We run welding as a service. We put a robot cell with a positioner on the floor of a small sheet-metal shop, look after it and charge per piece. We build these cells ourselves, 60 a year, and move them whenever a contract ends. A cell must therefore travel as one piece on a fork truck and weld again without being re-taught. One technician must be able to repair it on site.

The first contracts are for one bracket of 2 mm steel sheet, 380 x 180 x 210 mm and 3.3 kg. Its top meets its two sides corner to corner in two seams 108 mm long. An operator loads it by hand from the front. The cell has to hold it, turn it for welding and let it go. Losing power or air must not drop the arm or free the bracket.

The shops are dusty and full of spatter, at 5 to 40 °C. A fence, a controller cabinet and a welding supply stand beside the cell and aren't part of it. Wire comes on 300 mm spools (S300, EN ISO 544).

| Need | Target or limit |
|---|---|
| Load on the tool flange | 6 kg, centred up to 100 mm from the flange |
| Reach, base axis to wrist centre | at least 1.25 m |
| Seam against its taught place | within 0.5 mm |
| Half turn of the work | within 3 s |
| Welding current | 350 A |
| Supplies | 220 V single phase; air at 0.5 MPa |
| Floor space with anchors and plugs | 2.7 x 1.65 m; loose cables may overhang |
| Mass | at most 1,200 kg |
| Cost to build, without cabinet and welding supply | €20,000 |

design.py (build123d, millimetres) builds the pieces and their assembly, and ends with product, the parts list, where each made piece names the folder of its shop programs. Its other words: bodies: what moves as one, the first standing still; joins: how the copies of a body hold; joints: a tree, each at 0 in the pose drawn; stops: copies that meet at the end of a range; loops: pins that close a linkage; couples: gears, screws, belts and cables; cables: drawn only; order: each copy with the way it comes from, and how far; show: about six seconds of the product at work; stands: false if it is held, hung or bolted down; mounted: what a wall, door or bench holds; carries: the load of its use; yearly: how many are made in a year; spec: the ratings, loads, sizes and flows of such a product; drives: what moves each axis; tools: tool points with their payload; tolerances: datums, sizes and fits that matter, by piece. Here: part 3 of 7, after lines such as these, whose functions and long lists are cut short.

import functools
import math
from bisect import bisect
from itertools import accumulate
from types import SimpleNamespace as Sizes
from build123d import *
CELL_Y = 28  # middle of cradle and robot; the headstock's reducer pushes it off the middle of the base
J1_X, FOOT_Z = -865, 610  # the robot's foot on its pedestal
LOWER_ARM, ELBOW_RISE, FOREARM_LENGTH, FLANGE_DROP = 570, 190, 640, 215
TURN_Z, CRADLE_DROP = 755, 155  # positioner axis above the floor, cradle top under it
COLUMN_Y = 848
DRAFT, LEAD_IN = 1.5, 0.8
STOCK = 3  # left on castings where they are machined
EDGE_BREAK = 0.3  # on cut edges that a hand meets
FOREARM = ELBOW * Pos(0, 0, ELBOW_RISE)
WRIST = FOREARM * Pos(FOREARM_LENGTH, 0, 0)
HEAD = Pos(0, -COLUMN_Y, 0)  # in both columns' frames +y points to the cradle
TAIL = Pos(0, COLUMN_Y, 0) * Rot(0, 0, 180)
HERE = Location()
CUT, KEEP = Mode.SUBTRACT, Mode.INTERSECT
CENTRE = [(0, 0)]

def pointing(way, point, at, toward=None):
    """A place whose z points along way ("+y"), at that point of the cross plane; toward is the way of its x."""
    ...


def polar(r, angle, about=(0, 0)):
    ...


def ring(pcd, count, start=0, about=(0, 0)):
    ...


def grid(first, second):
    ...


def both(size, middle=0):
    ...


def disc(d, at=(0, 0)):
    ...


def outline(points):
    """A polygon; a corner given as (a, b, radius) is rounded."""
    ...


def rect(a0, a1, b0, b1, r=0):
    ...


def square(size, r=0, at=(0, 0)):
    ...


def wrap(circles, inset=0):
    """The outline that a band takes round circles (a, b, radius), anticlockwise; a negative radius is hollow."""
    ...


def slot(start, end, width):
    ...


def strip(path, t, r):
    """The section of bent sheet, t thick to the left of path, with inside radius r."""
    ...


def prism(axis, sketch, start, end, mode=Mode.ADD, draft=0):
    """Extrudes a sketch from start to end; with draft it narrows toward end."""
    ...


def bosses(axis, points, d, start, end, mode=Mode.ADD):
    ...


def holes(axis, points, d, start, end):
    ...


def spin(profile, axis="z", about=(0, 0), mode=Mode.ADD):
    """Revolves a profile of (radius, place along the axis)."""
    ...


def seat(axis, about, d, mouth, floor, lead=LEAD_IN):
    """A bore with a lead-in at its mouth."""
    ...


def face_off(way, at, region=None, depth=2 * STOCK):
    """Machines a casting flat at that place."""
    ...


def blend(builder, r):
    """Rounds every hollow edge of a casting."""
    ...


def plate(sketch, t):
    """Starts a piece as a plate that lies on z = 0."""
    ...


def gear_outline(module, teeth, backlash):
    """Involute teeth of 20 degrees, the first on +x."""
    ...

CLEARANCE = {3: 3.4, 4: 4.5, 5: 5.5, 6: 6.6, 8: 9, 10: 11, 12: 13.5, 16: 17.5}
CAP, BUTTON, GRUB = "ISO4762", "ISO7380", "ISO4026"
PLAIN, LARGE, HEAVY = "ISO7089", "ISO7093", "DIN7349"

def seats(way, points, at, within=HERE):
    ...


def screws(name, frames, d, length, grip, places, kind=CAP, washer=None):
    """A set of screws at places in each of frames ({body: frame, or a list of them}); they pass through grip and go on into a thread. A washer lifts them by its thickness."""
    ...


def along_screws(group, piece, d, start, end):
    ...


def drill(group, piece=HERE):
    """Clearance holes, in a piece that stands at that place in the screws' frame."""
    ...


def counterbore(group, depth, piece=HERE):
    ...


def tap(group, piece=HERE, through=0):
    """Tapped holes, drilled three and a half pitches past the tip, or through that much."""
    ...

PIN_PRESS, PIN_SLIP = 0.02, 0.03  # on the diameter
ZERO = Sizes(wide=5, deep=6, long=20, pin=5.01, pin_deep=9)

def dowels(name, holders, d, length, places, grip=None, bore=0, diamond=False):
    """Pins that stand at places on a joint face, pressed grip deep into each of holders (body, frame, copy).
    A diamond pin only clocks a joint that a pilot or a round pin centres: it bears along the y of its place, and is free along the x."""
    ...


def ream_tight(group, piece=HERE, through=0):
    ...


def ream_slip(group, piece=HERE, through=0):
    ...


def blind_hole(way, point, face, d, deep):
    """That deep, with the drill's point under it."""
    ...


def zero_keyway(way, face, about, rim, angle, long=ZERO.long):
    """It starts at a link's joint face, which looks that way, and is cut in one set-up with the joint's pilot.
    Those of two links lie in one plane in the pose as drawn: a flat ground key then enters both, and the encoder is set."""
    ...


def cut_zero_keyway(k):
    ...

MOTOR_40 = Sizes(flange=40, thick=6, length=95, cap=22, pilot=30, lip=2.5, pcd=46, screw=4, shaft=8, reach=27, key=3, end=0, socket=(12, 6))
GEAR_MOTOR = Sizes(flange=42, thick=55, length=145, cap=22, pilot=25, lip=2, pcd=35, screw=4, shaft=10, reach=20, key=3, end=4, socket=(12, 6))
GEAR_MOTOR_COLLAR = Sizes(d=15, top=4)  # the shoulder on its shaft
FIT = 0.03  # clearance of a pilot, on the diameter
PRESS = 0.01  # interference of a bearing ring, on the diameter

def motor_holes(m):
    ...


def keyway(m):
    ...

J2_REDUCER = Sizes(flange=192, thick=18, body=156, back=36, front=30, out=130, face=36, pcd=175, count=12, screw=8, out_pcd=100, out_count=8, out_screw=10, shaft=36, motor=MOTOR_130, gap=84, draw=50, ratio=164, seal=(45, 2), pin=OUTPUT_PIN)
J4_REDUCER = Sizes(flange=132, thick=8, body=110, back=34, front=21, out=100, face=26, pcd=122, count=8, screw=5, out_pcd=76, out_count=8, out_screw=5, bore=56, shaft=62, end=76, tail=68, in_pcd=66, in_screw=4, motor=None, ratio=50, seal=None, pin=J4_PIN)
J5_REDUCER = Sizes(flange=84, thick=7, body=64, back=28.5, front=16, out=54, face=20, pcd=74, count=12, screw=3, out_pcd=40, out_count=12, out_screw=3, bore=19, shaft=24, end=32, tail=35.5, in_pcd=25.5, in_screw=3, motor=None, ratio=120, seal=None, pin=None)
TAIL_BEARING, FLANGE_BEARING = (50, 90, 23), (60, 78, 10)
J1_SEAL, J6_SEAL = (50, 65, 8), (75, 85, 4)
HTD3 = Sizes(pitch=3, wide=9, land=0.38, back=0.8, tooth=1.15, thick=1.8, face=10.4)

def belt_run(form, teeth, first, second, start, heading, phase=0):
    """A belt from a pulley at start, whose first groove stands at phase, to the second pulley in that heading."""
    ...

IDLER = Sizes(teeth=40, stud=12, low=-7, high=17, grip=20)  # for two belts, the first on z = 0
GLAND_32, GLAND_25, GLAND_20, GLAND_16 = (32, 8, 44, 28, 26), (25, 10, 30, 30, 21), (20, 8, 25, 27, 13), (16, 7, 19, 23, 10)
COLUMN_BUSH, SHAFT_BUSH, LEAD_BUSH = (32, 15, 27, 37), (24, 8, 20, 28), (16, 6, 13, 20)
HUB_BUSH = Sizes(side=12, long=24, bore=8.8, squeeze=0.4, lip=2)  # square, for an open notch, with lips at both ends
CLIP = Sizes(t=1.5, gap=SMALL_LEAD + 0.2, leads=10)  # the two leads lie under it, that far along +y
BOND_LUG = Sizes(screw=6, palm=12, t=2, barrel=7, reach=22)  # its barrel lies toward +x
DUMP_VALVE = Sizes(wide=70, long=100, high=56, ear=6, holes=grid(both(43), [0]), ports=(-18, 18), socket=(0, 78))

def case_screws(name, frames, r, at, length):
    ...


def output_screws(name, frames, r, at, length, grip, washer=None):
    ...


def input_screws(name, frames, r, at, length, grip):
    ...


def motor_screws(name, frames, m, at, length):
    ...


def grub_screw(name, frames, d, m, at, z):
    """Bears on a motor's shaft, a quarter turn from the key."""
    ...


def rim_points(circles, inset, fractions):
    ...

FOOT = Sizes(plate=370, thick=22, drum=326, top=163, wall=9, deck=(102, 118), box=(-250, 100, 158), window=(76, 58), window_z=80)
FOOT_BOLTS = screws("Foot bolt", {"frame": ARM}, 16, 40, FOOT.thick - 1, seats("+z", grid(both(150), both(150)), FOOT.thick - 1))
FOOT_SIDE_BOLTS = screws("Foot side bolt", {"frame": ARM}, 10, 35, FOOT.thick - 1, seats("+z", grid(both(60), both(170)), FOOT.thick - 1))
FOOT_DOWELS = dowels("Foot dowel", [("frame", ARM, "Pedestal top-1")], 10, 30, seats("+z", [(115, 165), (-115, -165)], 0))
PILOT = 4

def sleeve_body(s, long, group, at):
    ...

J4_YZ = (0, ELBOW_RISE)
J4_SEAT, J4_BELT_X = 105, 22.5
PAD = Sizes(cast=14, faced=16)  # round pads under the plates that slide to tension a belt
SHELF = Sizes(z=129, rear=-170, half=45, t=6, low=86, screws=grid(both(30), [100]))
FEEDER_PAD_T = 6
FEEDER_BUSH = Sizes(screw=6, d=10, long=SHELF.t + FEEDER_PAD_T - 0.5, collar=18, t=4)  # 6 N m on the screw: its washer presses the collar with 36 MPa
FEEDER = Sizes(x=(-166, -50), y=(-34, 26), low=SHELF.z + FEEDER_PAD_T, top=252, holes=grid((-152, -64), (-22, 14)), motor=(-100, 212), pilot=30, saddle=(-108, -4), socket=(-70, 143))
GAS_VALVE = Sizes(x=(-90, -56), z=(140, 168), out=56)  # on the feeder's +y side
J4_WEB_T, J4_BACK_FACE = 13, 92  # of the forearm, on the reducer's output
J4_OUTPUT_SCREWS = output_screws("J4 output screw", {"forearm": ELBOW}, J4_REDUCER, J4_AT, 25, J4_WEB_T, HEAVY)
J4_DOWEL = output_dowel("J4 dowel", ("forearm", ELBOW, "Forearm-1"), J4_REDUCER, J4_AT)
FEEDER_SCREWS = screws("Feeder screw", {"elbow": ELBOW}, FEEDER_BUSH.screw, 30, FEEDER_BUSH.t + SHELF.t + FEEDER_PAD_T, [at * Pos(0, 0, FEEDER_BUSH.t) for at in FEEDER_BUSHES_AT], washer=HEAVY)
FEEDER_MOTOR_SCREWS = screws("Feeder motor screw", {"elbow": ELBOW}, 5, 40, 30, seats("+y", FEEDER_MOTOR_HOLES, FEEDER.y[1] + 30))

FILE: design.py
def make_feeder_insulator():
    with BuildPart() as insulator:
        plate(rect(SHELF.rear, FEEDER.x[1] + 8, FEEDER.y[0] - 8, FEEDER.y[1] + 8, 4), FEEDER_PAD_T)
        holes("z", FEEDER.holes, FEEDER_BUSH.d + 0.2, 0, FEEDER_PAD_T)
    return insulator.part


def make_insulating_bush(b):
    with BuildPart() as bush:
        plate(disc(b.collar), b.t)
        bosses("z", CENTRE, b.d, -b.long, 0)
        holes("z", CENTRE, b.screw + 0.2, -b.long, b.t)
    return bush.part


def make_feeder():
    """Drive block with two pairs of rolls, pressure knobs, wire inlet, torch socket and control socket."""
    with BuildPart() as feeder:
        prism("y", rect(*FEEDER.x, FEEDER.low, FEEDER.top, 8), *FEEDER.y)
        prism("y", rect(FEEDER.x[0] + 10, FEEDER.x[1] - 10, ELBOW_RISE - 40, ELBOW_RISE + 44, 6), FEEDER.y[0], FEEDER.y[0] + 14, CUT)
        bosses("y", grid(both(22, sum(FEEDER.x) / 2), both(18, ELBOW_RISE)), 34, FEEDER.y[0] + 14, FEEDER.y[0] - 2)
        bosses("z", grid(both(42, sum(FEEDER.x) / 2), [-18]), 20, FEEDER.top - 4, FEEDER.top + 26)
        bosses("x", [J4_YZ], 42, FEEDER.x[1], FEEDER.x[1] + 30)
        bosses("x", [J4_YZ], 28, FEEDER.x[0], FEEDER.x[0] - 16)
        bosses("y", [FEEDER.socket], 13, FEEDER.y[0], FEEDER.y[0] - 12)
        holes("z", FEEDER.holes, FEEDER_SCREWS.d, FEEDER.low, FEEDER.low + 13)
        holes("y", [FEEDER.motor], FEEDER.pilot, FEEDER.y[1], FEEDER.y[1] - 8)
        tap(FEEDER_MOTOR_SCREWS)
    return feeder.part


def make_feeder_motor():
    with BuildPart() as motor:
        prism("y", square(76, 14, FEEDER.motor), FEEDER.y[1], FEEDER.y[1] + 30)
        bosses("y", [FEEDER.motor], FEEDER.pilot, FEEDER.y[1], FEEDER.y[1] - 7)
        spin([(0, FEEDER.y[1] + 30), (33, FEEDER.y[1] + 30), (33, 135, 8), (0, 135)], "y", FEEDER.motor)
        prism("z", square(22, 3, (FEEDER.motor[0], 80)), FEEDER.motor[1], FEEDER.top)  # socket
        drill(FEEDER_MOTOR_SCREWS)
    return motor.part


def make_gas_valve():
    v = GAS_VALVE
    with BuildPart() as valve:
        prism("y", rect(*v.x, *v.z, 4), FEEDER.y[1], v.out - 8)
        bosses("y", [(sum(v.x) / 2, sum(v.z) / 2)], 11, v.out - 8, v.out)
    return valve.part


# ---------------------------------------------------------------- forearm with the J5 drive, in the frame FOREARM
J5_XZ = (FOREARM_LENGTH, 0)
BEAM = Sizes(outside=-136, rim=-118, pads=-93, floor=-92, inside=-86, wall=5.5, box=(-101, -43, 12), lead=(264, 28))
BEAM_SIDE = [(246, -89, 14), (332, -83, 20), (480, -92, -78), (*J5_XZ, 46), (390, -122, 200), (246, 58, 14)]
J4_FACE = J4_SEAT + J4_REDUCER.face
NECK = Sizes(d=170, rear=J4_FACE - 3, front=238, mouth=96)
J5_SEAT, J5_BELT_Y, J5_BELT_STEP = -70, -105, 10.5
J5_AT = pointing("+y", J5_XZ, J5_SEAT)
J5_BELT = belt_run(HTD3, 223, 44, IDLER.teeth, J5_XZ, 171)  # both runs pass clear of the cast screw bosses
J5_MOTOR_BELT = belt_run(HTD3, 134, IDLER.teeth, 40, J5_BELT.end, 234.6, J5_BELT.phase)
J5_MOTOR_AT = pointing("-y", J5_MOTOR_BELT.end, BEAM.pads) * Rot(0, 0, -90)
J5_PLATE_AT = pointing("-y", J5_MOTOR_BELT.end, BEAM.pads)
J5_ROTOR_AT = J5_PLATE_AT * Rot(0, 0, J5_MOTOR_BELT.phase)
J5_PULLEY_Z, J5_PULLEY_HUB = BEAM.pads - J5_BELT_Y + J5_BELT_STEP, 10
J5_WEB = J5_SEAT - J5_REDUCER.tail - J5_BELT_Y
J5_PULLEY_FLANGE = 0.6  # the reducer's pulley guides the long belt, the motor's the short one
J5_PLATE_T, J5_PLATE_SLOTS = 4, [(-35, 4), (-20, 38), (28, 38)]  # the third lies between the belt's runs
J5_PLATE_TRAVEL = 5  # each way along the beam: 3 along the belt, of which the idler's own travel may use 1.2
IDLER_AT = pointing("-y", J5_BELT.end, J5_BELT_Y)
IDLER_SEAT_AT = pointing("-y", J5_BELT.end, BEAM.pads)
IDLER_SEAT_T, IDLER_SLOTS = 5, [(-40, 10), (-40, -8)]
J5_PADS = [tuple((at * Pos(*point)).position)[::2] for at, points in ((J5_PLATE_AT, J5_PLATE_SLOTS), (IDLER_SEAT_AT, [*IDLER_SLOTS, (-12, 0)])) for point in points]
HUB_WEB = 10  # of the wrist, on the J5 reducer's output
J5_SLEEVE = Sizes(out=18, play=0.1, bore=15, mouth=0, flange=48, thick=2, long=72)  # keeps the J6 leads off the reducer's spinning bore; a plug passes beside a lead
J5_SLEEVE_AT = J5_AT * Pos(0, 0, J5_REDUCER.face + HUB_WEB)
BEAM_POINTS = rim_points(BEAM_SIDE, 7, [k / 12 + 0.012 for k in range(12)])
COVER_WALL, COVER_GRIP = 4, 12
CLIP_POINTS, CLIP_Y = [(338, 38), (410, 18), (500, 24), (585, 15)], BEAM.outside + COVER_WALL + CLIP.gap  # they hold the J6 leads on the cover, 8 clear of the belts
CLIPS_AT = seats("+y", CLIP_POINTS, CLIP_Y)
# The leads of J5 and J6 part under the side cover, clear of the belts
BEAM_PLUGS_AT = [seats("+x", grid([BEAM.floor - 7], both(6, -2)), 294), seats("+x", grid([BEAM.outside + COVER_WALL + 6], both(6, BEAM.lead[1])), 282)]
COVER_STEP = Sizes(high=2, behind=[(200, -140), (460, -140), (545, 110), (200, 110)])  # the cover stands higher over the motor and the idler
FOREARM_ZERO = zero_keyway("-x", NECK.rear, (0, 0), NECK.d / 2 - 2, 180, 16)
J5_ZERO_YZ = (J5_SEAT - 7, 0)  # one ground pin goes through the wrist's skirt into the forearm

J5_CASE_SCREWS = case_screws("J5 case screw", {"forearm": FOREARM}, J5_REDUCER, J5_AT, 14)
J5_OUTPUT_SCREWS = output_screws("J5 output screw", {"wrist": FOREARM}, J5_REDUCER, J5_AT, 16, HUB_WEB + J5_SLEEVE.thick)
J5_PULLEY_SCREWS = input_screws("J5 pulley screw", {"J5 input": FOREARM}, J5_REDUCER, J5_AT, 10, J5_WEB + HTD3.face / 2)
J5_MOTOR_SCREWS = motor_screws("J5 motor screw", {"forearm": FOREARM}, MOTOR_40, J5_MOTOR_AT, 10)
J5_GRUB = grub_screw("J5 pulley set screw", {"J5 rotor": FOREARM}, 4, MOTOR_40, J5_ROTOR_AT, J5_PULLEY_Z - HTD3.face / 2 - 1 - J5_PULLEY_HUB / 2)
J5_PLATE_SCREWS = screws("J5 motor plate screw", {"forearm": FOREARM}, 4, 10, J5_PLATE_T, seats("+z", J5_PLATE_SLOTS, J5_PLATE_T, J5_PLATE_AT))
IDLER_SEAT_SCREWS = screws("Idler seat screw", {"forearm": FOREARM}, 4, 12, IDLER_SEAT_T, seats("+z", IDLER_SLOTS, IDLER_SEAT_T, IDLER_SEAT_AT))
IDLER_SCREW = screws("Idler screw", {"forearm": FOREARM}, 5, 25, IDLER.grip, seats("+z", CENTRE, IDLER.low + IDLER.grip, IDLER_AT))
SIDE_COVER_SCREWS = screws("Side cover screw", {"forearm": FOREARM}, 4, 25, COVER_GRIP, seats("-y", BEAM_POINTS, BEAM.rim - COVER_GRIP))
# The cover closes the beam's section: sleeves round every other screw carry the shear, and bring it back to the same place
COVER_DOWEL_POINTS = BEAM_POINTS[::2]
COVER_DOWEL_ZONE = 0.05  # position tolerance of their seats
COVER_DOWELS = dowels("Cover dowel sleeve", [("forearm", FOREARM, "Forearm-1")], 8, 8, seats("-y", COVER_DOWEL_POINTS, BEAM.rim), bore=CLEARANCE[4])
CLIP_SCREWS = screws("Lead clip screw", {"forearm": FOREARM}, 3, 6, CLIP.t, seats("+y", CLIP_POINTS, CLIP_Y + CLIP.t), BUTTON)


@functools.cache
def forearm_beam():
    low, high, reach = BEAM.box
    with BuildPart() as beam:
        prism("y", wrap(BEAM_SIDE), BEAM.rim - STOCK, -36, draft=1)
        prism("z", outline([(290, -35), (560, BEAM.inside), (720, BEAM.inside), (720, 0), (290, 0)]), -150, 150, CUT)  # its flanges run out toward the wrist
        prism("y", wrap(BEAM_SIDE, 8), -30, BEAM.inside, CUT, 1)
        prism("y", outline([(235, low, 12), (334, low, 16), (358, high, 3), (235, high, 5)]), BEAM.inside - 4, reach, draft=1)  # box of the motor
        prism("y", disc(90, J5_XZ), BEAM.inside - 4, J5_SEAT + STOCK, draft=DRAFT)
    return beam.part


@functools.cache
def forearm_neck():
    with BuildPart() as neck:
        spin([(0, NECK.rear - STOCK), (NECK.d / 2 - 2, NECK.rear - STOCK), (NECK.d / 2 - 2, NECK.rear + 16), (NECK.d / 2 - 6, NECK.rear + 22), (NECK.d / 2 - 6, 190), (NECK.d / 2, 212), (NECK.d / 2, NECK.front, 6), (0, NECK.front)], "x")
        prism("y", outline([(200, -50, 20), (237, -80), (237, 62), (200, 45, 20)]), -106, -40)
    return neck.part

@functools.cache
def forearm_room():
    low, high, reach = BEAM.box
    inner, pad = NECK.d / 2 - 13, J4_FACE + J4_WEB_T + STOCK
    with BuildPart() as room:
        prism("y", wrap(BEAM_SIDE, BEAM.wall), BEAM.rim - STOCK, BEAM.floor, draft=1)
        bosses("y", BEAM_POINTS, 12, BEAM.rim - STOCK, BEAM.floor, CUT)
        bosses("y", J5_PADS, PAD.cast, BEAM.pads - STOCK, BEAM.floor, CUT)
        prism("y", outline([(262, low + 5.5, 4), (330, low + 5.5, 11), (347, high - 7, 3), (262, high - 7, 4)]), BEAM.floor - 1, reach - 6)
        bosses("y", [J5_XZ], J5_REDUCER.body - 2 * STOCK, BEAM.floor - 1, J5_SEAT + STOCK)
        prism("y", outline([(207, -44, 8), (229, -62, 4), (229, 50, 4), (207, 39, 8)]), -98, -40)  # hollow of the shoulder between neck and beam
        spin([(0, NECK.rear - STOCK), (26, NECK.rear - STOCK), (26, pad), (J4_BACK_FACE / 2 - STOCK, pad), (J4_BACK_FACE / 2 + 1, pad - STOCK - 1), (inner, pad - STOCK - 1, 5), (inner, NECK.front - 8, 5), (NECK.mouth / 2, NECK.front - 8), (NECK.mouth / 2, NECK.front + 4), (0, NECK.front + 4)], "x")
    return room.part


@functools.cache
def forearm_casting():
    return forearm_beam() + forearm_neck() - forearm_room()


def make_forearm():
    with BuildPart() as forearm:
        add(forearm_casting())
        face_off("-y", BEAM.rim)
        face_off("-x", NECK.rear)
        face_off("+y", J5_SEAT, disc(94, J5_XZ))
        seat("x", (0, 0), J4_REDUCER.out, NECK.rear, J4_FACE)
        holes("x", CENTRE, J4_REDUCER.bore + 2, J4_FACE, J4_FACE + J4_WEB_T)
        face_off("+x", J4_FACE + J4_WEB_T, disc(J4_BACK_FACE + 1))
        ream_tight(J4_DOWEL, Pos(0, 0, ELBOW_RISE))
        seat("y", J5_XZ, J5_REDUCER.body, J5_SEAT, BEAM.floor - 1)
        holes("y", [BEAM.lead], LEAD_BUSH[0], BEAM.floor - 1, BEAM.inside + 1)
        holes("y", J5_PADS, PAD.faced, BEAM.pads - STOCK, BEAM.pads)
        drill(J4_OUTPUT_SCREWS, Pos(0, 0, ELBOW_RISE))
        ream_tight(COVER_DOWELS)
        cut_zero_keyway(FOREARM_ZERO)
        blind_hole("+x", J5_ZERO_YZ, FOREARM_LENGTH + 44.5, ZERO.pin, ZERO.pin_deep)
        for group in (J5_CASE_SCREWS, SIDE_COVER_SCREWS):
            tap(group)
        for group in (J5_PLATE_SCREWS, IDLER_SEAT_SCREWS):
            tap(group, through=9)
    return forearm.part


def side_cover_shell(outside):
    with BuildPart() as shell:
        prism("y", wrap(BEAM_SIDE), BEAM.rim + STOCK, outside, draft=3)
        fillet(shell.edges().group_by(Axis.Y)[0], 5)
    return shell.part


@functools.cache
def side_cover_body():
    with BuildPart() as cover:
        add(side_cover_shell(BEAM.outside - COVER_STEP.high))
        prism("y", outline(COVER_STEP.behind), BEAM.rim + STOCK, BEAM.outside - COVER_STEP.high, KEEP, 3)
        add(side_cover_shell(BEAM.outside))
    return cover.part


@functools.cache
def side_cover_casting():
    with BuildPart() as room:
        prism("y", wrap(BEAM_SIDE, BEAM.wall), BEAM.rim + STOCK, BEAM.outside + COVER_WALL, draft=3)
        for point in BEAM_POINTS:
            prism("y", disc(15, point), BEAM.outside + 1, BEAM.rim + STOCK + 1, CUT, 3)
        for point in CLIP_POINTS:
            prism("y", disc(11, point), BEAM.outside + 1, CLIP_Y + STOCK, CUT, 3)
    return side_cover_body() - room.part


def make_side_cover():
    with BuildPart() as cover:
        add(side_cover_casting())
        face_off("+y", BEAM.rim)
        drill(SIDE_COVER_SCREWS)
        counterbore(SIDE_COVER_SCREWS, 8 + COVER_STEP.high)
        ream_slip(COVER_DOWELS)
        holes("y", CLIP_POINTS, PAD.faced, CLIP_Y, CLIP_Y + STOCK)
        tap(CLIP_SCREWS)
    return cover.part


def make_j5_motor_plate():
    with BuildPart() as holder:
        plate(outline([(-44.5, -6, 4), (-21.5, -21.5, 4), (22, -21.5, 4), (22, 10, 4), (39, 30, 4), (39, 46, 4), (-31, 46, 4), (-44.5, 14, 4)]), J5_PLATE_T)
        seat("z", (0, 0), MOTOR_40.pilot, 0, J5_PLATE_T)
        for x, y in J5_PLATE_SLOTS:
            prism("z", slot(*grid(both(J5_PLATE_TRAVEL, x), [y]), CLEARANCE[4]), 0, J5_PLATE_T, CUT)
        tap(J5_MOTOR_SCREWS, J5_PLATE_AT, J5_PLATE_T)
    return holder.part


def make_idler_seat():
    with BuildPart() as holder:
        plate(rect(-50, 12, -16, 18, 5), IDLER_SEAT_T)
        for x, y in IDLER_SLOTS:
            prism("z", slot((x - 2, y), (x + 2, y), CLEARANCE[4]), 0, IDLER_SEAT_T, CUT)
        tap(IDLER_SCREW, IDLER_SEAT_AT, IDLER_SEAT_T)
    return holder.part


# ---------------------------------------------------------------- wrist with the J6 drive and the torch, in the frame WRIST
# The motor slides in its seat, and is screwed fast where the teeth just run free; backlash is what is then left, a gear
J6_GEARS = Sizes(module=1.5, wheel=66, pinion=40, low=-204, high=-194, backlash=0.01, slide=0.25)
PINION_PULLER = Sizes(d=5, pcd=44)  # jacking threads
J6_PINION_HUB = Sizes(d=20, recess=14, floor=GEAR_MOTOR.reach + 0.5)  # the end screw's washer bears on the floor, clear of the shaft
J6_MOTOR_XY = (-J6_GEARS.module * (J6_GEARS.wheel + J6_GEARS.pinion) / 2, 0)
J5_FACE = J5_SEAT + J5_REDUCER.face
HUB = Sizes(d=102, rear=-84, front=-24, skirt=93, recess=58, cap=2, lead_y=-30)
CASE = Sizes(low=-206, room=-192, high=-184, collar=-158, motor=-180, barrel=-140, lid=6, socket=70, lip=12, well=57, spot=48, gear_rooms=(106, 67), barrel_d=78)
CUP = Sizes(d=74, bore=64, top=-26, t=3, play=0.2, screws=38)  # its spigot goes into the barrel's socket; screws: how far their spot faces lie off its axis
CASE_SIDE = [(0, 0, 62), (*J6_MOTOR_XY, 42)]
BEARINGS_Z = (-190, -176)  # undersides
SPACER_WALL, SPACER_PLAY = 3.5, 0.1
J6_PRESS = 0.025  # N6: the outer rings stay tight in aluminium that is 30 K warmer
J6_CLOSING, J6_PRELOAD = 0.05, 0.02  # along the axis: what the press fits take out of the pair, and what is left of that as preload (650 N)
INNER_RINGS_Z = (BEARINGS_Z[0], BEARINGS_Z[1] + J6_CLOSING - J6_PRELOAD)
COLLAR_RIB = Sizes(reach=55, wide=11, angles=(0, 50, 100))
J6_MOTOR_AT = pointing("-z", J6_MOTOR_XY, CASE.motor)
J6_ROTOR_AT = J6_MOTOR_AT * Rot(0, 0, 180 / J6_GEARS.pinion)
J6_MOTOR_SEAT = slot(*grid(both(J6_GEARS.slide, J6_MOTOR_XY[0]), [0]), GEAR_MOTOR.pilot + 0.05)
TOOL = Sizes(pilot=55, lip=3, bore=45, pcd=66)
TOOL_DOWEL_POINT = (0, TOOL.pcd / 2)
CLAMP_RING_Z, CLAMP_RING_T = INNER_RINGS_Z[1] + FLANGE_BEARING[2], 4
ADAPTER = Sizes(d=100, thick=12, bore=40)
ADAPTER_LOW = -FLANGE_DROP - ADAPTER.thick
TORCH_DISC_T = 4  # this disc and three bushes insulate the torch from the robot
SENSOR = Sizes(d=72, body=51, top=ADAPTER_LOW - TORCH_DISC_T, head=26, nut=-400, low=-427, pcd=62)
TORCH_BUSH = Sizes(screw=4, d=6, long=SENSOR.head + TORCH_DISC_T - 0.5, collar=10, t=3)  # 1.5 N m on the screw: its washer presses the collar with 57 MPa
SENSOR_HOLES, TORCH_DOWEL_POINTS = ring(SENSOR.pcd, 3, 30), ring(SENSOR.pcd, 3, 90)[1:]
TORCH = Sizes(d=18, straight=35, radius=80, angle=36, reach=95, nozzle=72)
CUP_LEAD = (0, -23)
J6_PLUGS_AT = seats("-z", grid(both(5.5, J6_MOTOR_XY[0]), [-26.2]), -44)  # under the cup
HUB_BUSH_AT = pointing("-x", (HUB.lead_y, 0), 1.5 - HUB.recess / 2)  # in a notch that the hub cap closes, so that the J6 leads are laid in with their plugs on
HUB_NOTCH = grid((-HUB.d / 2 - HUB_BUSH.side, -HUB.recess / 4), [0])
WRIST_ZERO, ADAPTER_ZERO = zero_keyway("-z", CASE.low, (0, 0), 74.5, -90), zero_keyway("-z", ADAPTER_LOW, (0, 0), ADAPTER.d / 2, -90, ADAPTER.thick + 0.5)

CAP_SCREWS = screws("Hub cap screw", {"wrist": WRIST}, 3, 8, HUB.cap, seats("+y", ring(72, 3), HUB.front + HUB.cap), BUTTON)
J6_MOTOR_SCREWS = screws("J6 motor screw", {"wrist": WRIST}, 4, 16, 7.5, seats("+z", motor_holes(GEAR_MOTOR), 7.5, J6_MOTOR_AT))
J6_PINION_SCREW = screws("J6 pinion screw", {"J6 drive": WRIST}, GEAR_MOTOR.end, 12, J6_PINION_HUB.floor - GEAR_MOTOR.reach, seats("+z", CENTRE, J6_PINION_HUB.floor, J6_ROTOR_AT), BUTTON, HEAVY)
GEAR_LID_POINTS = [*ring(115, 1), *(polar(57.5, a) for a in both(75)), *grid([-56], both(38)), polar(37.5, 180, J6_MOTOR_XY)]
GEAR_LID_SCREWS = screws("Gear cover screw", {"wrist": WRIST}, 3, 12, CASE.lid, seats("-z", GEAR_LID_POINTS, CASE.low - CASE.lid))
CLAMP_RING_SCREWS = screws("Clamp ring screw", {"flange": WRIST}, 3, 10, CLAMP_RING_T + 0.2, seats("+z", ring(52.5, 6), CLAMP_RING_Z + CLAMP_RING_T))
CUP_SCREWS = screws("Motor cup screw", {"wrist": WRIST}, 3, 6, CUP.screws - CASE.socket / 2, [pointing(way, (J6_MOTOR_XY[0], CASE.barrel - CASE.lip / 2), y) for way, y in zip(("-y", "+y"), both(CUP.screws))], BUTTON)
ADAPTER_SCREWS = screws("Adapter screw", {"flange": WRIST}, 4, 16, 7.5, seats("-z", ring(TOOL.pcd, 6), -FLANGE_DROP - 7.5))
TORCH_BUSHES_AT = seats("-z", SENSOR_HOLES, SENSOR.top - SENSOR.head)
SENSOR_SCREWS = screws("Sensor screw", {"flange": WRIST}, TORCH_BUSH.screw, 45, TORCH_BUSH.t + SENSOR.head + TORCH_DISC_T, [at * Pos(0, 0, TORCH_BUSH.t) for at in TORCH_BUSHES_AT], washer=PLAIN)
TOOL_DOWEL = dowels("Tool dowel", [("flange", WRIST, "Tool flange-1")], 4, 10, seats("-z", [TOOL_DOWEL_POINT], -FLANGE_DROP))
TORCH_DOWEL, TORCH_DIAMOND_PIN = (
    dowels(name, [("flange", WRIST, "Torch adapter-1")], 4, 16, seats("-z", [point], ADAPTER_LOW), grip=6, diamond=diamond)
    for name, point, diamond in zip(("Torch dowel", "Torch diamond pin"), TORCH_DOWEL_POINTS, (False, True))
)
WRIST_SCREWS = screws("Wrist blanking screw", {"wrist": WRIST}, 4, 8, 0, seats("-y", grid(both(28), (-160, -176, -192)), -73))  # in the holes for the user's brackets
J6_INLET = screws("J6 inlet plug", {"wrist": WRIST}, 5, 6, 0, seats("-z", [(J6_MOTOR_XY[0], 0)], CASE.low - CASE.lid), GRUB)
J6_OUTLET = screws("J6 outlet plug", {"wrist": WRIST}, 5, 6, 0, seats("+y", [(0, CASE.room - 7)], 61), GRUB)


@functools.cache
def wrist_case():
    low = CASE.low - STOCK
    with BuildPart() as case:
        prism("z", wrap(CASE_SIDE), low, CASE.high, draft=2)
        fillet(case.edges().group_by(Axis.Z)[-1], 4)
        spin([(0, low), (49, low), (47, CASE.collar, 3), (0, CASE.collar)])
        spin([(0, low), (CASE.barrel_d / 2 + 2, low), (CASE.barrel_d / 2, CASE.barrel + STOCK), (0, CASE.barrel + STOCK)], "z", J6_MOTOR_XY)
        blend(case, 3)
        for angle in COLLAR_RIB.angles:
            prism("z", Rot(0, 0, angle) * rect(42, COLLAR_RIB.reach, *both(COLLAR_RIB.wide / 2), 3), CASE.high - 1, CASE.collar - 4, draft=2)
    return case.part


@functools.cache
def wrist_arm():
    with BuildPart() as arm:
        prism("x", outline([(HUB.rear + 2, -20), (HUB.front - 4, -20), (HUB.front - 4, -46, 20), (-44, -80, 30), (-44, -150, 20), (-38, -170), (-38, CASE.low - STOCK), (-74, CASE.low - STOCK), (HUB.rear + 2, -160, 60)]), -50, 50)
        prism("z", rect(*both(40), HUB.rear + 2, 0, 10), CASE.low - STOCK, 0, KEEP)
        prism("y", rect(*both(30), -150, -66, 12), HUB.front, HUB.rear + 11, CUT, 3)
        spin([(0, HUB.rear - STOCK), (HUB.d / 2, HUB.rear - STOCK), (HUB.d / 2, HUB.front - 2, 5), (HUB.d / 2 - 8, HUB.front - 1), (HUB.d / 2 - 8, HUB.front + STOCK), (0, HUB.front + STOCK)], "y")
    return arm.part


@functools.cache
def wrist_casting():
    low = CASE.low - STOCK
    with BuildPart() as room:
        spin([(0, low), (50, low), (50, CASE.room - STOCK), (33, CASE.room - STOCK), (33, CASE.collar), (0, CASE.collar)])
        spin([(0, low), (31, low), (31, CASE.room - STOCK), (0, CASE.room - STOCK)], "z", J6_MOTOR_XY)
        bosses("z", [J6_MOTOR_XY], CASE.well, CASE.motor + STOCK, CASE.barrel + STOCK)
        spin([(0, HUB.rear - STOCK), (HUB.skirt / 2 - STOCK, HUB.rear - STOCK), (HUB.skirt / 2 - STOCK, J5_FACE - 3 - STOCK), (0, J5_FACE - 3 - STOCK)], "y")
        bosses("y", CENTRE, HUB.recess - 2 * STOCK, J5_FACE + HUB_WEB + STOCK, HUB.front + STOCK)
    return wrist_case() + wrist_arm() - room.part


def make_wrist():
    lower, upper = BEARINGS_Z
    with BuildPart() as wrist:
        add(wrist_casting())
        face_off("-z", CASE.low)
        holes("z", CENTRE, CASE.gear_rooms[0], CASE.low, CASE.room)
        holes("z", [J6_MOTOR_XY], CASE.gear_rooms[1], CASE.low, CASE.room)
        seat("z", (0, 0), FLANGE_BEARING[1] - J6_PRESS, CASE.room, lower + FLANGE_BEARING[2])
        seat("z", (0, 0), FLANGE_BEARING[1] - J6_PRESS, CASE.collar + 1, upper, LEAD_IN + 1)  # the lead-in runs on through the blend
        holes("z", CENTRE, FLANGE_BEARING[1] - 6, lower, upper)
        holes("z", [J6_MOTOR_XY], CASE.spot, CASE.motor, CASE.barrel)
        face_off("+z", CASE.barrel, disc(CASE.barrel_d + 2, J6_MOTOR_XY))
        holes("z", [J6_MOTOR_XY], CASE.socket, CASE.barrel - CASE.lip, CASE.barrel)
        prism("z", J6_MOTOR_SEAT, CASE.motor, CASE.room, CUT)
        face_off("-y", HUB.rear)
        face_off("+y", HUB.front, disc(HUB.d - 14))
        holes("y", CENTRE, HUB.skirt, HUB.rear, J5_FACE - 3)
        seat("y", (0, 0), J5_REDUCER.out, J5_FACE - 3, J5_FACE)
        holes("y", CENTRE, HUB.recess, J5_FACE + HUB_WEB, HUB.front)
        holes("y", CENTRE, J5_REDUCER.shaft + 1, J5_FACE, J5_FACE + HUB_WEB)
        prism("y", slot(*HUB_NOTCH, HUB_BUSH.side), HUB.front - HUB_BUSH.side, HUB.front, CUT)
        drill(J5_OUTPUT_SCREWS, Pos(FOREARM_LENGTH, 0, 0))
        drill(J6_MOTOR_SCREWS)
        counterbore(J6_MOTOR_SCREWS, 5)
        counterbore(WRIST_SCREWS, 10)
        for group in (CAP_SCREWS, GEAR_LID_SCREWS, WRIST_SCREWS):
            tap(group)
        drill(CUP_SCREWS)
        counterbore(CUP_SCREWS, 3)
        along_screws(J6_OUTLET, HERE, J6_OUTLET.d, -2, 10)
        holes("x", [J5_ZERO_YZ], ZERO.pin, 0, HUB.d)
        cut_zero_keyway(WRIST_ZERO)
    return wrist.part


def make_j5_sleeve():
    with BuildPart() as sleeve:
        sleeve_body(J5_SLEEVE, J5_SLEEVE.long, J5_OUTPUT_SCREWS, J5_SLEEVE_AT)
    return sleeve.part


HUB_CAP_AT = pointing("+y", (0, 0), HUB.front)


def make_hub_cap():
    with BuildPart() as cap:
        plate(disc(HUB.d - 18), HUB.cap)
        drill(CAP_SCREWS, HUB_CAP_AT)
    return cap.part


GEAR_LID_AT = Pos(0, 0, CASE.low - CASE.lid)


def make_gear_cover():
    """Closes the greased gear case; it is set on liquid gasket."""
    with BuildPart() as lid:
        plate(wrap(CASE_SIDE), CASE.lid)
        holes("z", CENTRE, J6_SEAL[0] + 2, 0, CASE.lid)
        seat("z", (0, 0), J6_SEAL[1] - 0.1, CASE.lid, CASE.lid - J6_SEAL[2])
        drill(GEAR_LID_SCREWS, GEAR_LID_AT)
        tap(J6_INLET, GEAR_LID_AT, CASE.lid)
    return lid.part


def make_tool_flange():
    """Hollow, with the J6 gear cut on it; the face has a 55 pilot, a 45 bore, six M4 holes and a 4 mm dowel."""
    g, seat_r, top, face, land = J6_GEARS, (FLANGE_BEARING[0] + PRESS) / 2, CLAMP_RING_Z - 0.2, -FLANGE_DROP, J6_SEAL[0] / 2
    pilot = (TOOL.pilot - FIT) / 2
    with BuildPart() as flange:
        spin([(TOOL.bore / 2, top), (seat_r - 0.8, top), (seat_r, top - 0.8), (seat_r, BEARINGS_Z[0]), (seat_r + 3, BEARINGS_Z[0]), (seat_r + 3, g.high), (land, g.high), (land, face + 1), (land - 0.5, face), (pilot, face), (pilot, face - TOOL.lip + 0.5), (pilot - 0.5, face - TOOL.lip), (TOOL.bore / 2, face - TOOL.lip)])
        prism("z", gear_outline(g.module, g.wheel, g.backlash) - disc(2 * land - 2), g.low, g.high)
        tap(CLAMP_RING_SCREWS)
        tap(ADAPTER_SCREWS)
        blind_hole("-z", TOOL_DOWEL_POINT, face, TOOL_DOWEL.d - PIN_PRESS, TOOL_DOWEL.grip + 1)
    return flange.part


def make_bearing_spacer():
    """Sets the preload of the angular contact pair, which stands back to back. It is ground to suit each wrist, from the measured shoulder and fits:
    longer than the shoulder between the outer rings by what the press fits close the raceways, less the preload."""
    bore, _, wide = FLANGE_BEARING
    with BuildPart() as spacer:
        plate(disc(bore + 2 * SPACER_WALL) - disc(bore + SPACER_PLAY), INNER_RINGS_Z[1] - INNER_RINGS_Z[0] - wide)
    return spacer.part


def make_clamp_ring():
    with BuildPart() as washer:
        spin([(TOOL.bore / 2, 0), (FLANGE_BEARING[0] / 2 + 3, 0), (FLANGE_BEARING[0] / 2 + 3, CLAMP_RING_T), (TOOL.bore / 2 + 1, CLAMP_RING_T), (TOOL.bore / 2, CLAMP_RING_T - 1)])
        drill(CLAMP_RING_SCREWS, Pos(0, 0, CLAMP_RING_Z))
    return washer.part


J6_PINION_Z = (CASE.motor - J6_GEARS.high, CASE.motor - J6_GEARS.low)  # along the motor's shaft


def make_j6_pinion():
    """Slides onto the keyed shaft by hand; a screw in the shaft's end clamps its hub against the shoulder."""
    g, hub, shoulder, end = J6_GEARS, J6_PINION_HUB, GEAR_MOTOR_COLLAR.top, J6_PINION_Z[1]
    with BuildPart() as pinion:
        prism("z", gear_outline(g.module, g.pinion, g.backlash), *J6_PINION_Z)
        bosses("z", CENTRE, hub.d, shoulder, end)
        seat("z", (0, 0), GEAR_MOTOR.shaft + FIT, shoulder, end)
        holes("z", CENTRE, hub.recess, hub.floor, end)
        prism("z", keyway(GEAR_MOTOR), shoulder, end, CUT)
        counterbore(J6_MOTOR_SCREWS, J6_PINION_Z[1], J6_ROTOR_AT)  # the motor's screws and their key pass through
        holes("z", ring(PINION_PULLER.pcd, 2, 90), PINION_PULLER.d, *J6_PINION_Z)
    return pinion.part


CUP_AT = Pos(*J6_MOTOR_XY, 0)


def make_motor_cup():
    r, spigot, end, top = CUP.d / 2, (CASE.socket - CUP.play) / 2, CASE.barrel - CASE.lip + 0.5, CUP.top
    with BuildPart() as cup:
        spin([(CUP.bore / 2, end), (spigot - 1, end), (spigot, end + 1), (spigot, CASE.barrel), (r, CASE.barrel), (r, top - 4), (r - 4, top), (0, top), (0, top - CUP.t), (CUP.bore / 2, top - CUP.t)])
        holes("z", [CUP_LEAD], LEAD_BUSH[0], top - CUP.t, top)
        tap(CUP_SCREWS, CUP_AT)
    return cup.part


def make_torch_adapter():
    top = -FLANGE_DROP
    with BuildPart() as adapter:
        spin([(ADAPTER.bore / 2, top), (ADAPTER.d / 2 - 1, top), (ADAPTER.d / 2, top - 1), (ADAPTER.d / 2, ADAPTER_LOW + 2), (ADAPTER.d / 2 - 2, ADAPTER_LOW), (ADAPTER.bore / 2, ADAPTER_LOW)])
        seat("z", (0, 0), TOOL.pilot, top, top - TOOL.lip - 0.5)
        drill(ADAPTER_SCREWS)
        counterbore(ADAPTER_SCREWS, 5)
        tap(SENSOR_SCREWS, through=ADAPTER.thick)
        ream_slip(TOOL_DOWEL, through=ADAPTER.thick)
        ream_tight(TORCH_DOWEL)
        ream_tight(TORCH_DIAMOND_PIN)
        cut_zero_keyway(ADAPTER_ZERO)
    return adapter.part


TORCH_DISC_AT = Pos(0, 0, SENSOR.top)


def make_torch_insulator():
    with BuildPart() as insulator:
        plate(disc(SENSOR.d + 4) - disc(ADAPTER.bore - 2), TORCH_DISC_T)
        holes("z", SENSOR_HOLES, TORCH_BUSH.d + 0.2, 0, TORCH_DISC_T)
        holes("z", TORCH_DOWEL_POINTS, CLEARANCE[TORCH_DOWEL.d], 0, TORCH_DISC_T)
    return insulator.part


def make_collision_sensor():
    top, rim, body = SENSOR.top, SENSOR.d / 2, SENSOR.body / 2
    with BuildPart() as sensor:
        spin([(19, top), (rim, top), (rim, top - SENSOR.head), (22, top - SENSOR.head), (22, -268), (body, -268), (body, -310), (20, -312), (20, -318), (24, -320), (24, -368), (body, -368), (body, -384), (21, -386), (14, -398), (14, SENSOR.nut), (0, SENSOR.nut), (0, top - 20), (19, top - 20)])
        prism("x", rect(-10, 10, -308, -272, 3), -rim, 0)  # switch housing
        holes("z", SENSOR_HOLES, TORCH_BUSH.d + 0.2, top, top - SENSOR.head)
        ream_slip(TORCH_DOWEL)
        ream_slip(TORCH_DIAMOND_PIN)
    return sensor.part


def make_neck_nut():
    low = SENSOR.low
    with BuildPart() as nut:
        spin([(0, SENSOR.nut), (17, SENSOR.nut), (17, low + 3), (14, low), (8, low), (8, low + 20), (0, low + 20)])
    return nut.part


TORCH_BEND = (-TORCH.radius, SENSOR.low - TORCH.straight)  # centre of the neck's bend, in (x, z)
TORCH_AT = Pos(TORCH_BEND[0], 0, TORCH_BEND[1]) * Rot(0, TORCH.angle, 0) * Pos(TORCH.radius, 0, 0)  # end of the bend; the wire leaves along -z


def make_torch_neck():
    with BuildPart() as neck:
        bosses("z", CENTRE, 16, SENSOR.low + 16, SENSOR.low)
        bosses("z", CENTRE, TORCH.d, SENSOR.low, TORCH_BEND[1])
        revolve(Pos(0, 0, TORCH_BEND[1]) * disc(TORCH.d), Axis((TORCH_BEND[0], 0, TORCH_BEND[1]), (0, 1, 0)), TORCH.angle)
        with Locations(TORCH_AT):
            Cylinder(TORCH.d / 2, TORCH.reach - TORCH.nozzle + 20, align=(Align.CENTER, Align.CENTER, Align.MAX))
    return neck.part


def make_torch_nozzle():
    """Gas nozzle round the contact tip."""
    start, end, r = TORCH.nozzle - TORCH.reach, -TORCH.reach, TORCH.d / 2
    with BuildPart() as nozzle:
        spin([(r, start), (r + 2, start), (r + 2, end + 20), (r - 0.5, end), (r - 2, end), (r, end + 20), (r, start - 24), (4, start - 24), (2.5, end + 2), (0, end + 2), (0, start - 20), (r, start - 20)])
    return nozzle.part


# ================================================================ base
TUBE = Sizes(side=90, wall=5, corner=9, vent=6)
BASE = Sizes(half=1100, front=285, rear=-1140, recess_half=615, recess=55, lug=10)
DECK = BASE.lug + TUBE.side  # top of the tubes
DECK_T, PLATE = 5, 15
PAD_TOP = DECK + PLATE
FOOT_TOP = PAD_TOP + PLATE
HALF_TUBE, TUBE_Z = TUBE.side / 2, BASE.lug + TUBE.side / 2
SIDE_Y, INNER_Y = BASE.half - HALF_TUBE, BASE.recess_half + HALF_TUBE  # middles of the tubes
FRONT_X, REAR_X = BASE.front - HALF_TUBE, BASE.rear + HALF_TUBE
CROSS_X = (BASE.recess - HALF_TUBE, -265, -655)
STUB_X = -215
# length along the middle, mitre at the start, mitre at the end; the long side of a mitre is +y
BASE_TUBES = {
    "Side rail": (FRONT_X - REAR_X, -45, 45),
    "Rear rail": (2 * SIDE_Y, -45, 45),
    "Wing rail": (SIDE_Y - INNER_Y, -45, 45),
    "Inner rail": (FRONT_X - REAR_X - HALF_TUBE, 0, 45),
    "Cross rail": (2 * BASE.recess_half, 0, 0),
    "Stub rail": (SIDE_Y - INNER_Y - TUBE.side, 0, 0),
}
PEDESTAL_PAD, COLUMN_PAD = 450, (243, -204, 190)  # half its depth, and its y in a column's frame
DECK_REAR, DECK_FRONT = BASE.rear + 12, -250
PAD_EDGE = PEDESTAL_PAD / 2 + 3
DECK_PLATES = {  # x and y
    "Side deck": (DECK_REAR, DECK_FRONT, INNER_Y + 25, SIDE_Y - 25),
    "Left deck": (DECK_REAR, CROSS_X[1] - 2, -INNER_Y - 20, CELL_Y - PAD_EDGE),
    "Right deck": (DECK_REAR, CROSS_X[1] - 2, CELL_Y + PAD_EDGE, INNER_Y + 20),
    "Middle deck": (J1_X + PAD_EDGE, CROSS_X[1] - 2, CELL_Y - PAD_EDGE + 4, CELL_Y + PAD_EDGE - 4),
    "Front deck": (CROSS_X[1] + 2, CROSS_X[0] - 30, -INNER_Y + 8, INNER_Y - 8),
}
LUG = Sizes(wide=200, out=115, hole=22, x=(178, -1020))
TROUGH = Sizes(y=-845, wide=90, high=36, t=2, x=(BASE.rear, DECK_FRONT - 12))


def tube_section(w, h, wall, corner):
    return rect(*both(w / 2), *both(h / 2), corner) - rect(*both(w / 2 - wall), *both(h / 2 - wall), corner - wall)


def make_base_tube(name):
    length, start, end = BASE_TUBES[name]
    lean = lambda mitre, y: y * math.tan(math.radians(mitre))
    with BuildPart() as tube:
        prism("x", tube_section(TUBE.side, TUBE.side, TUBE.wall, TUBE.corner), *both(length / 2 + TUBE.side))
        prism("z", outline([(-length / 2 + lean(start, -50), -50), (length / 2 + lean(end, -50), -50), (length / 2 + lean(end, 50), 50), (-length / 2 + lean(start, 50), 50)]), *both(TUBE.side), KEEP)
        holes("y", CENTRE, TUBE.vent, -HALF_TUBE, 0)
    return tube.part


def make_deck_plate(name):
    with BuildPart() as deck:
        plate(rect(*DECK_PLATES[name]), DECK_T)
        chamfer(deck.edges().group_by(Axis.Z)[-1], EDGE_BREAK)
    return deck.part


def make_anchor_lug():
    with BuildPart() as lug:
        plate(outline([(-LUG.wide / 2, -LUG.out, 28), (LUG.wide / 2, -LUG.out, 28), (LUG.wide / 2, TUBE.side - 12), (-LUG.wide / 2, TUBE.side - 12)]), BASE.lug)
        holes("z", [(0, -0.62 * LUG.out)], LUG.hole, 0, BASE.lug)
    return lug.part


def bent_trough():
    half = TROUGH.wide / 2
    with BuildPart() as trough:
        prism("x", strip([(-half, TROUGH.high), (-half, 0), (half, 0), (half, TROUGH.high)], TROUGH.t, TROUGH.t), *TROUGH.x)
    return trough.part


def make_cable_trough():
    with BuildPart() as trough:
        add(bent_trough())
        ends, rims = trough.faces().filter_by(Axis.X), trough.faces().group_by(Axis.Z)[-1]
        chamfer(list({*ends.edges(), *rims.edges()}), EDGE_BREAK)
    return trough.part


# ================================================================ pedestal and columns
PEDESTAL_AT = Pos(J1_X, CELL_Y, 0)
PEDESTAL = Sizes(side=250, wall=8, corner=16, foot=390, top=20)
COLUMN = Sizes(deep=280, wide=160, wall=6, corner=12, head_top=595, tail_top=660, plate=(165, -92, 84))
HEAD_WINDOW, FRONT_WINDOW, TAIL_WINDOW = (-45, 45, 441, 537), (-4, 50, 185, 283), (-45, 45, 290, 380)
CABLE_HOLE, GLAND_Z = (0, -54), 175  # in the top and the back of each column
HEAD_GLANDS = [(y, GLAND_20) for y in both(20)]
TAIL_GLANDS = [(-38, GLAND_20), (0, GLAND_20), (42, GLAND_25)]
HEAD_FLAP = Sizes(half=31, high=120, notch=20, notch_at=-18)
HEAD_FLAP_AT = pointing("+x", (-36, 245), COLUMN.deep / 2)
TAIL_FLAP_AT = pointing("-y", (-85, 395), -COLUMN.wide / 2) * Rot(0, 0, -45)
FLAP_T = 2
DUMP_VALVE_AT = pointing("+x", (-20, 340), COLUMN.deep / 2)  # on the back of the tail column
BATTERY_BOX = Sizes(wide=24, long=60, high=22, ear=3, holes=grid([0], both(36)))  # for the positioner's encoder, behind the head column's window
BATTERY_BOX_AT = pointing("-y", (0, sum(HEAD_WINDOW[2:]) / 2), COLUMN.wide / 2 - COLUMN.wall)
FOOT_JACKS = Sizes(d=10, points=grid(both(30), [-114]))  # threads that lift a column off its dowels
# Protective bonding: the cabinet's 16 mm2 earth conductor ends on the pedestal's pad, and a strap bridges each bolted, painted joint. The lugs lie on bare metal
PEDESTAL_BOND = Sizes(main=(-210, 60), pad=(-210, -20), foot=(-160, -20))
COLUMN_BOND = Sizes(y=-50, pad=218, low=146, hood_y=-45, under=75, over=50)  # under the column's top, over the hood's lower edge


def column_bonds(frame, back, top, hood):
    """On the side that looks toward the robot: pad, column above its foot, column under its top, hood."""
    b, way, wall = COLUMN_BOND, "+x" if back > 0 else "-x", back * COLUMN.deep / 2
    return [frame * at for at in (pointing("+z", (back * b.pad, b.y), PAD_TOP, "+y"), pointing(way, (b.y, b.low), wall, "+y"), pointing(way, (b.hood_y, top - b.under), wall, "+z"), pointing(way, (b.hood_y, hood + b.over), wall, "-z"))]


PEDESTAL_BONDS_AT = [PEDESTAL_AT * pointing("+z", point, z, barrel) for point, z, barrel in ((PEDESTAL_BOND.main, PAD_TOP, "-x"), (PEDESTAL_BOND.pad, PAD_TOP, "+y"), (PEDESTAL_BOND.foot, FOOT_TOP, "+y"))]
HEAD_BONDS_AT, TAIL_BONDS_AT = column_bonds(HEAD, -1, COLUMN.head_top, COLUMN.head_top + PLATE), column_bonds(TAIL, 1, COLUMN.tail_top, COLUMN.tail_top)
BONDS_AT = PEDESTAL_BONDS_AT + HEAD_BONDS_AT + TAIL_BONDS_AT

PEDESTAL_BOLTS = screws("Pedestal bolt", {"frame": PEDESTAL_AT}, 12, 30, PLATE, seats("+z", grid(both(165), both(165)), FOOT_TOP))
COLUMN_BOLTS = screws("Column bolt", {"frame": [HEAD, TAIL]}, 12, 30, PLATE, seats("+z", grid(both(95), [-114]) + grid(both(155), [112]), FOOT_TOP))
HEAD_FLAP_SCREWS = screws("Head flap screw", {"frame": HEAD}, 5, 8, FLAP_T, seats("+z", grid([-16], both(46)), FLAP_T, HEAD_FLAP_AT), BUTTON)
TAIL_FLAP_SCREW = screws("Tail flap screw", {"frame": TAIL}, 5, 8, FLAP_T, seats("+z", CENTRE, FLAP_T, TAIL_FLAP_AT), BUTTON)
DUMP_VALVE_SCREWS = screws("Dump valve screw", {"frame": TAIL}, 6, 12, DUMP_VALVE.ear, seats("+z", DUMP_VALVE.holes, DUMP_VALVE.ear, DUMP_VALVE_AT))
BATTERY_BOX_SCREWS = screws("Battery box screw", {"frame": HEAD}, 4, 8, BATTERY_BOX.ear, seats("+z", BATTERY_BOX.holes, BATTERY_BOX.ear, BATTERY_BOX_AT))
BOND_SCREWS = screws("Bonding screw", {"frame": HERE}, BOND_LUG.screw, 10, BOND_LUG.t, [at * Pos(0, 0, BOND_LUG.t) for at in BONDS_AT])
PEDESTAL_DOWELS = dowels("Pedestal dowel", [("frame", PEDESTAL_AT, "Pedestal pad-1")], 10, 24, seats("+z", grid([-120], both(165)), PAD_TOP))
COLUMN_DOWELS = dowels("Column dowel", [("frame", HEAD, "Column pad-1"), ("frame", TAIL, "Column pad-2")], 10, 24, seats("+z", grid(both(170), [20]), PAD_TOP))


def make_pedestal_pad():
    with BuildPart() as pad:
        plate(square(PEDESTAL_PAD), PLATE)
        tap(PEDESTAL_BOLTS, Pos(0, 0, DECK), PLATE)
        ream_tight(PEDESTAL_DOWELS, Pos(0, 0, DECK), PLATE)
        holes("z", [PEDESTAL_BOND.main, PEDESTAL_BOND.pad], BOND_SCREWS.d, 0, PLATE)
    return pad.part


def make_pedestal_foot():
    with BuildPart() as foot:
        plate(square(PEDESTAL.foot, 20), PLATE)
        holes("z", CENTRE, 100, 0, PLATE)
        drill(PEDESTAL_BOLTS, Pos(0, 0, PAD_TOP))
        ream_slip(PEDESTAL_DOWELS, Pos(0, 0, PAD_TOP), PLATE)
        holes("z", [PEDESTAL_BOND.foot], BOND_SCREWS.d, 0, PLATE)
    return foot.part


def make_pedestal_tube():
    with BuildPart() as tube:
        prism("z", tube_section(PEDESTAL.side, PEDESTAL.side, PEDESTAL.wall, PEDESTAL.corner), FOOT_TOP, FOOT_Z - PEDESTAL.top)
    return tube.part

PEDESTAL_TOP = square(FOOT.plate + 6, 20) - disc(100)


def make_pedestal_top():
    with BuildPart() as top:
        plate(PEDESTAL_TOP, PEDESTAL.top)
        for bolts in (FOOT_BOLTS, FOOT_SIDE_BOLTS):
            tap(bolts, Pos(0, 0, -PEDESTAL.top), PEDESTAL.top)
        ream_tight(FOOT_DOWELS, Pos(0, 0, -PEDESTAL.top), PEDESTAL.top)
    return top.part


def make_column_pad():
    """All three pads are milled to one plane once the base is welded."""
    half, outer, inner = COLUMN_PAD
    with BuildPart() as pad:
        plate(rect(*both(half), outer, inner), PLATE)
        tap(COLUMN_BOLTS, Pos(0, 0, DECK), PLATE)
        ream_tight(COLUMN_DOWELS, Pos(0, 0, DECK), PLATE)
        holes("z", grid(both(COLUMN_BOND.pad), [COLUMN_BOND.y]), BOND_SCREWS.d, 0, PLATE)
    return pad.part


def make_column_foot():
    """Its underside is milled parallel to the column's top after welding."""
    half = [(115, -142), (192, -66), (192, 120), (174, 136)]
    with BuildPart() as foot:
        plate(outline([(x, y, 15) for x, y in half] + [(-x, y, 15) for x, y in half[::-1]]), PLATE)
        holes("z", FOOT_JACKS.points, FOOT_JACKS.d, 0, PLATE)
        drill(COLUMN_BOLTS, Pos(0, 0, PAD_TOP))
        ream_slip(COLUMN_DOWELS, Pos(0, 0, PAD_TOP), PLATE)
    return foot.part


def column_tube(top, back, glands):
    prism("z", tube_section(COLUMN.deep, COLUMN.wide, COLUMN.wall, COLUMN.corner), FOOT_TOP, top - PLATE)
    for y, gland in glands:
        holes("x", [(y, GLAND_Z)], gland[0], 0, back * COLUMN.deep)


def make_head_column():
    with BuildPart() as column:
        column_tube(COLUMN.head_top, -1, HEAD_GLANDS)
        prism("y", rect(*HEAD_WINDOW, 8), 0, -COLUMN.wide, CUT)
        prism("x", rect(*FRONT_WINDOW, 8), 0, COLUMN.deep, CUT)
        tap(HEAD_FLAP_SCREWS, through=COLUMN.wall)
        tap(BATTERY_BOX_SCREWS, through=COLUMN.wall)
        tap(BOND_SCREWS, HEAD, COLUMN.wall)
    return column.part


def make_tail_column():
    with BuildPart() as column:
        column_tube(COLUMN.tail_top, 1, TAIL_GLANDS)
        prism("y", rect(*TAIL_WINDOW, 8), 0, -COLUMN.wide, CUT)
        tap(TAIL_FLAP_SCREW, through=COLUMN.wall)
        tap(DUMP_VALVE_SCREWS, through=COLUMN.wall)
        tap(BOND_SCREWS, TAIL, COLUMN.wall)
    return column.part


def make_battery_box():
    b = BATTERY_BOX
    with BuildPart() as box:
        plate(slot(*b.holes, 12), b.ear)
        plate(rect(*both(b.wide / 2), *both(b.long / 2), 3), b.high)
        drill(BATTERY_BOX_SCREWS, BATTERY_BOX_AT)
    return box.part


def make_head_flap():
    with BuildPart() as flap:
        plate(rect(*both(HEAD_FLAP.half), *both(HEAD_FLAP.high / 2), 4) - disc(HEAD_FLAP.notch, (HEAD_FLAP.half, HEAD_FLAP.notch_at)), FLAP_T)
        drill(HEAD_FLAP_SCREWS, HEAD_FLAP_AT)
    return flap.part


def make_tail_flap():
    with BuildPart() as flap:
        plate(rect(-10, 100, -100, 10, 4), FLAP_T)
        drill(TAIL_FLAP_SCREW, TAIL_FLAP_AT)
    return flap.part


# ================================================================ positioner
AXIS_XZ = (0, TURN_Z)
FACEPLATE = Sizes(d=370, thick=20, back=733, bore=72)  # back: from the middle of the cradle
TURN_ZERO = Sizes(d=16 + PIN_SLIP, r=118)  # a pin through the head faceplate into the wall sets the axis's zero, and locks the cradle while its motor is off
HEAD_FACE, TAIL_FACE = COLUMN_Y + CELL_Y - FACEPLATE.back + PILOT, COLUMN_Y - CELL_Y - FACEPLATE.back + PILOT  # in the columns' frames
HEAD_SEAT = HEAD_FACE - J2_REDUCER.face
TURN_AT = pointing("+y", AXIS_XZ, HEAD_SEAT)
TURN_MOTOR_AT = TURN_AT * Pos(0, 0, -J2_REDUCER.gap)
WALL = Sizes(half=138, thick=25, top=890)
WALL_AT = pointing("-y", AXIS_XZ, HEAD_SEAT)
HEAD_FLOOR = COLUMN.head_top + PLATE
ADAPTER_LONG, ADAPTER_ROOM = J2_REDUCER.gap - WALL.thick, J2_REDUCER.back - WALL.thick + 3
MOTOR_ADAPTER_AT = WALL_AT * Pos(0, 0, WALL.thick)
ADAPTER_SEAL = (J2_REDUCER.body, 2)  # round the reducer's spigot, in a chamfer of the adapter
ADAPTER_CHAMFER = 1.4 * ADAPTER_SEAL[1]
GUSSET = Sizes(long=78, high=180, t=10, head_x=118, bracket_x=70)
HOOD = Sizes(half=140, t=2, bevel=55)
HEAD_HOOD = Sizes(outer=-74, inner=HEAD_SEAT - 1, low=HEAD_FLOOR, top=903, brim=0)
TAIL_HOOD = Sizes(outer=-80, inner=80, low=COLUMN.tail_top, top=865, brim=22)
GUARD = Sizes(half=92, out=-232, low=735, high=815, brim=24, t=3)
GUARD_POINTS = grid(both(GUARD.half + 14), (GUARD.low + 12, GUARD.high - 12))
TAIL_HOUSING = Sizes(outer=-35, inner=65, barrel=116, half=118, foot=16, pad=56, brushes=(-11, 17))
SHIM_T = 2  # nominal; the shim is picked to bring the tail shaft in line with the reducer
# The welding return is kept off the earthed frame: laminate lies under the tail housing and under both brackets, and their bolts pass in insulating bushes
INSULATOR_T, INSULATOR_LIP = 4, 3
BOLT_BUSH = Sizes(screw=12, d=15, long=PLATE + INSULATOR_T - 0.5, collar=26, t=3)  # 40 N m on the bolt: its washer presses the collar with 71 MPa
BUSH_HOLE = Sizes(steel=BOLT_BUSH.d + 1.5, laminate=BOLT_BUSH.d + 0.5, faced=BOLT_BUSH.collar + 2)
TAIL_SEAT = COLUMN.tail_top + SHIM_T + INSULATOR_T
TAIL_BOLT_POINTS, BED_BOLT_POINTS = grid(both(98), (-12, 42)), grid((*both(140), *both(110)), [605])
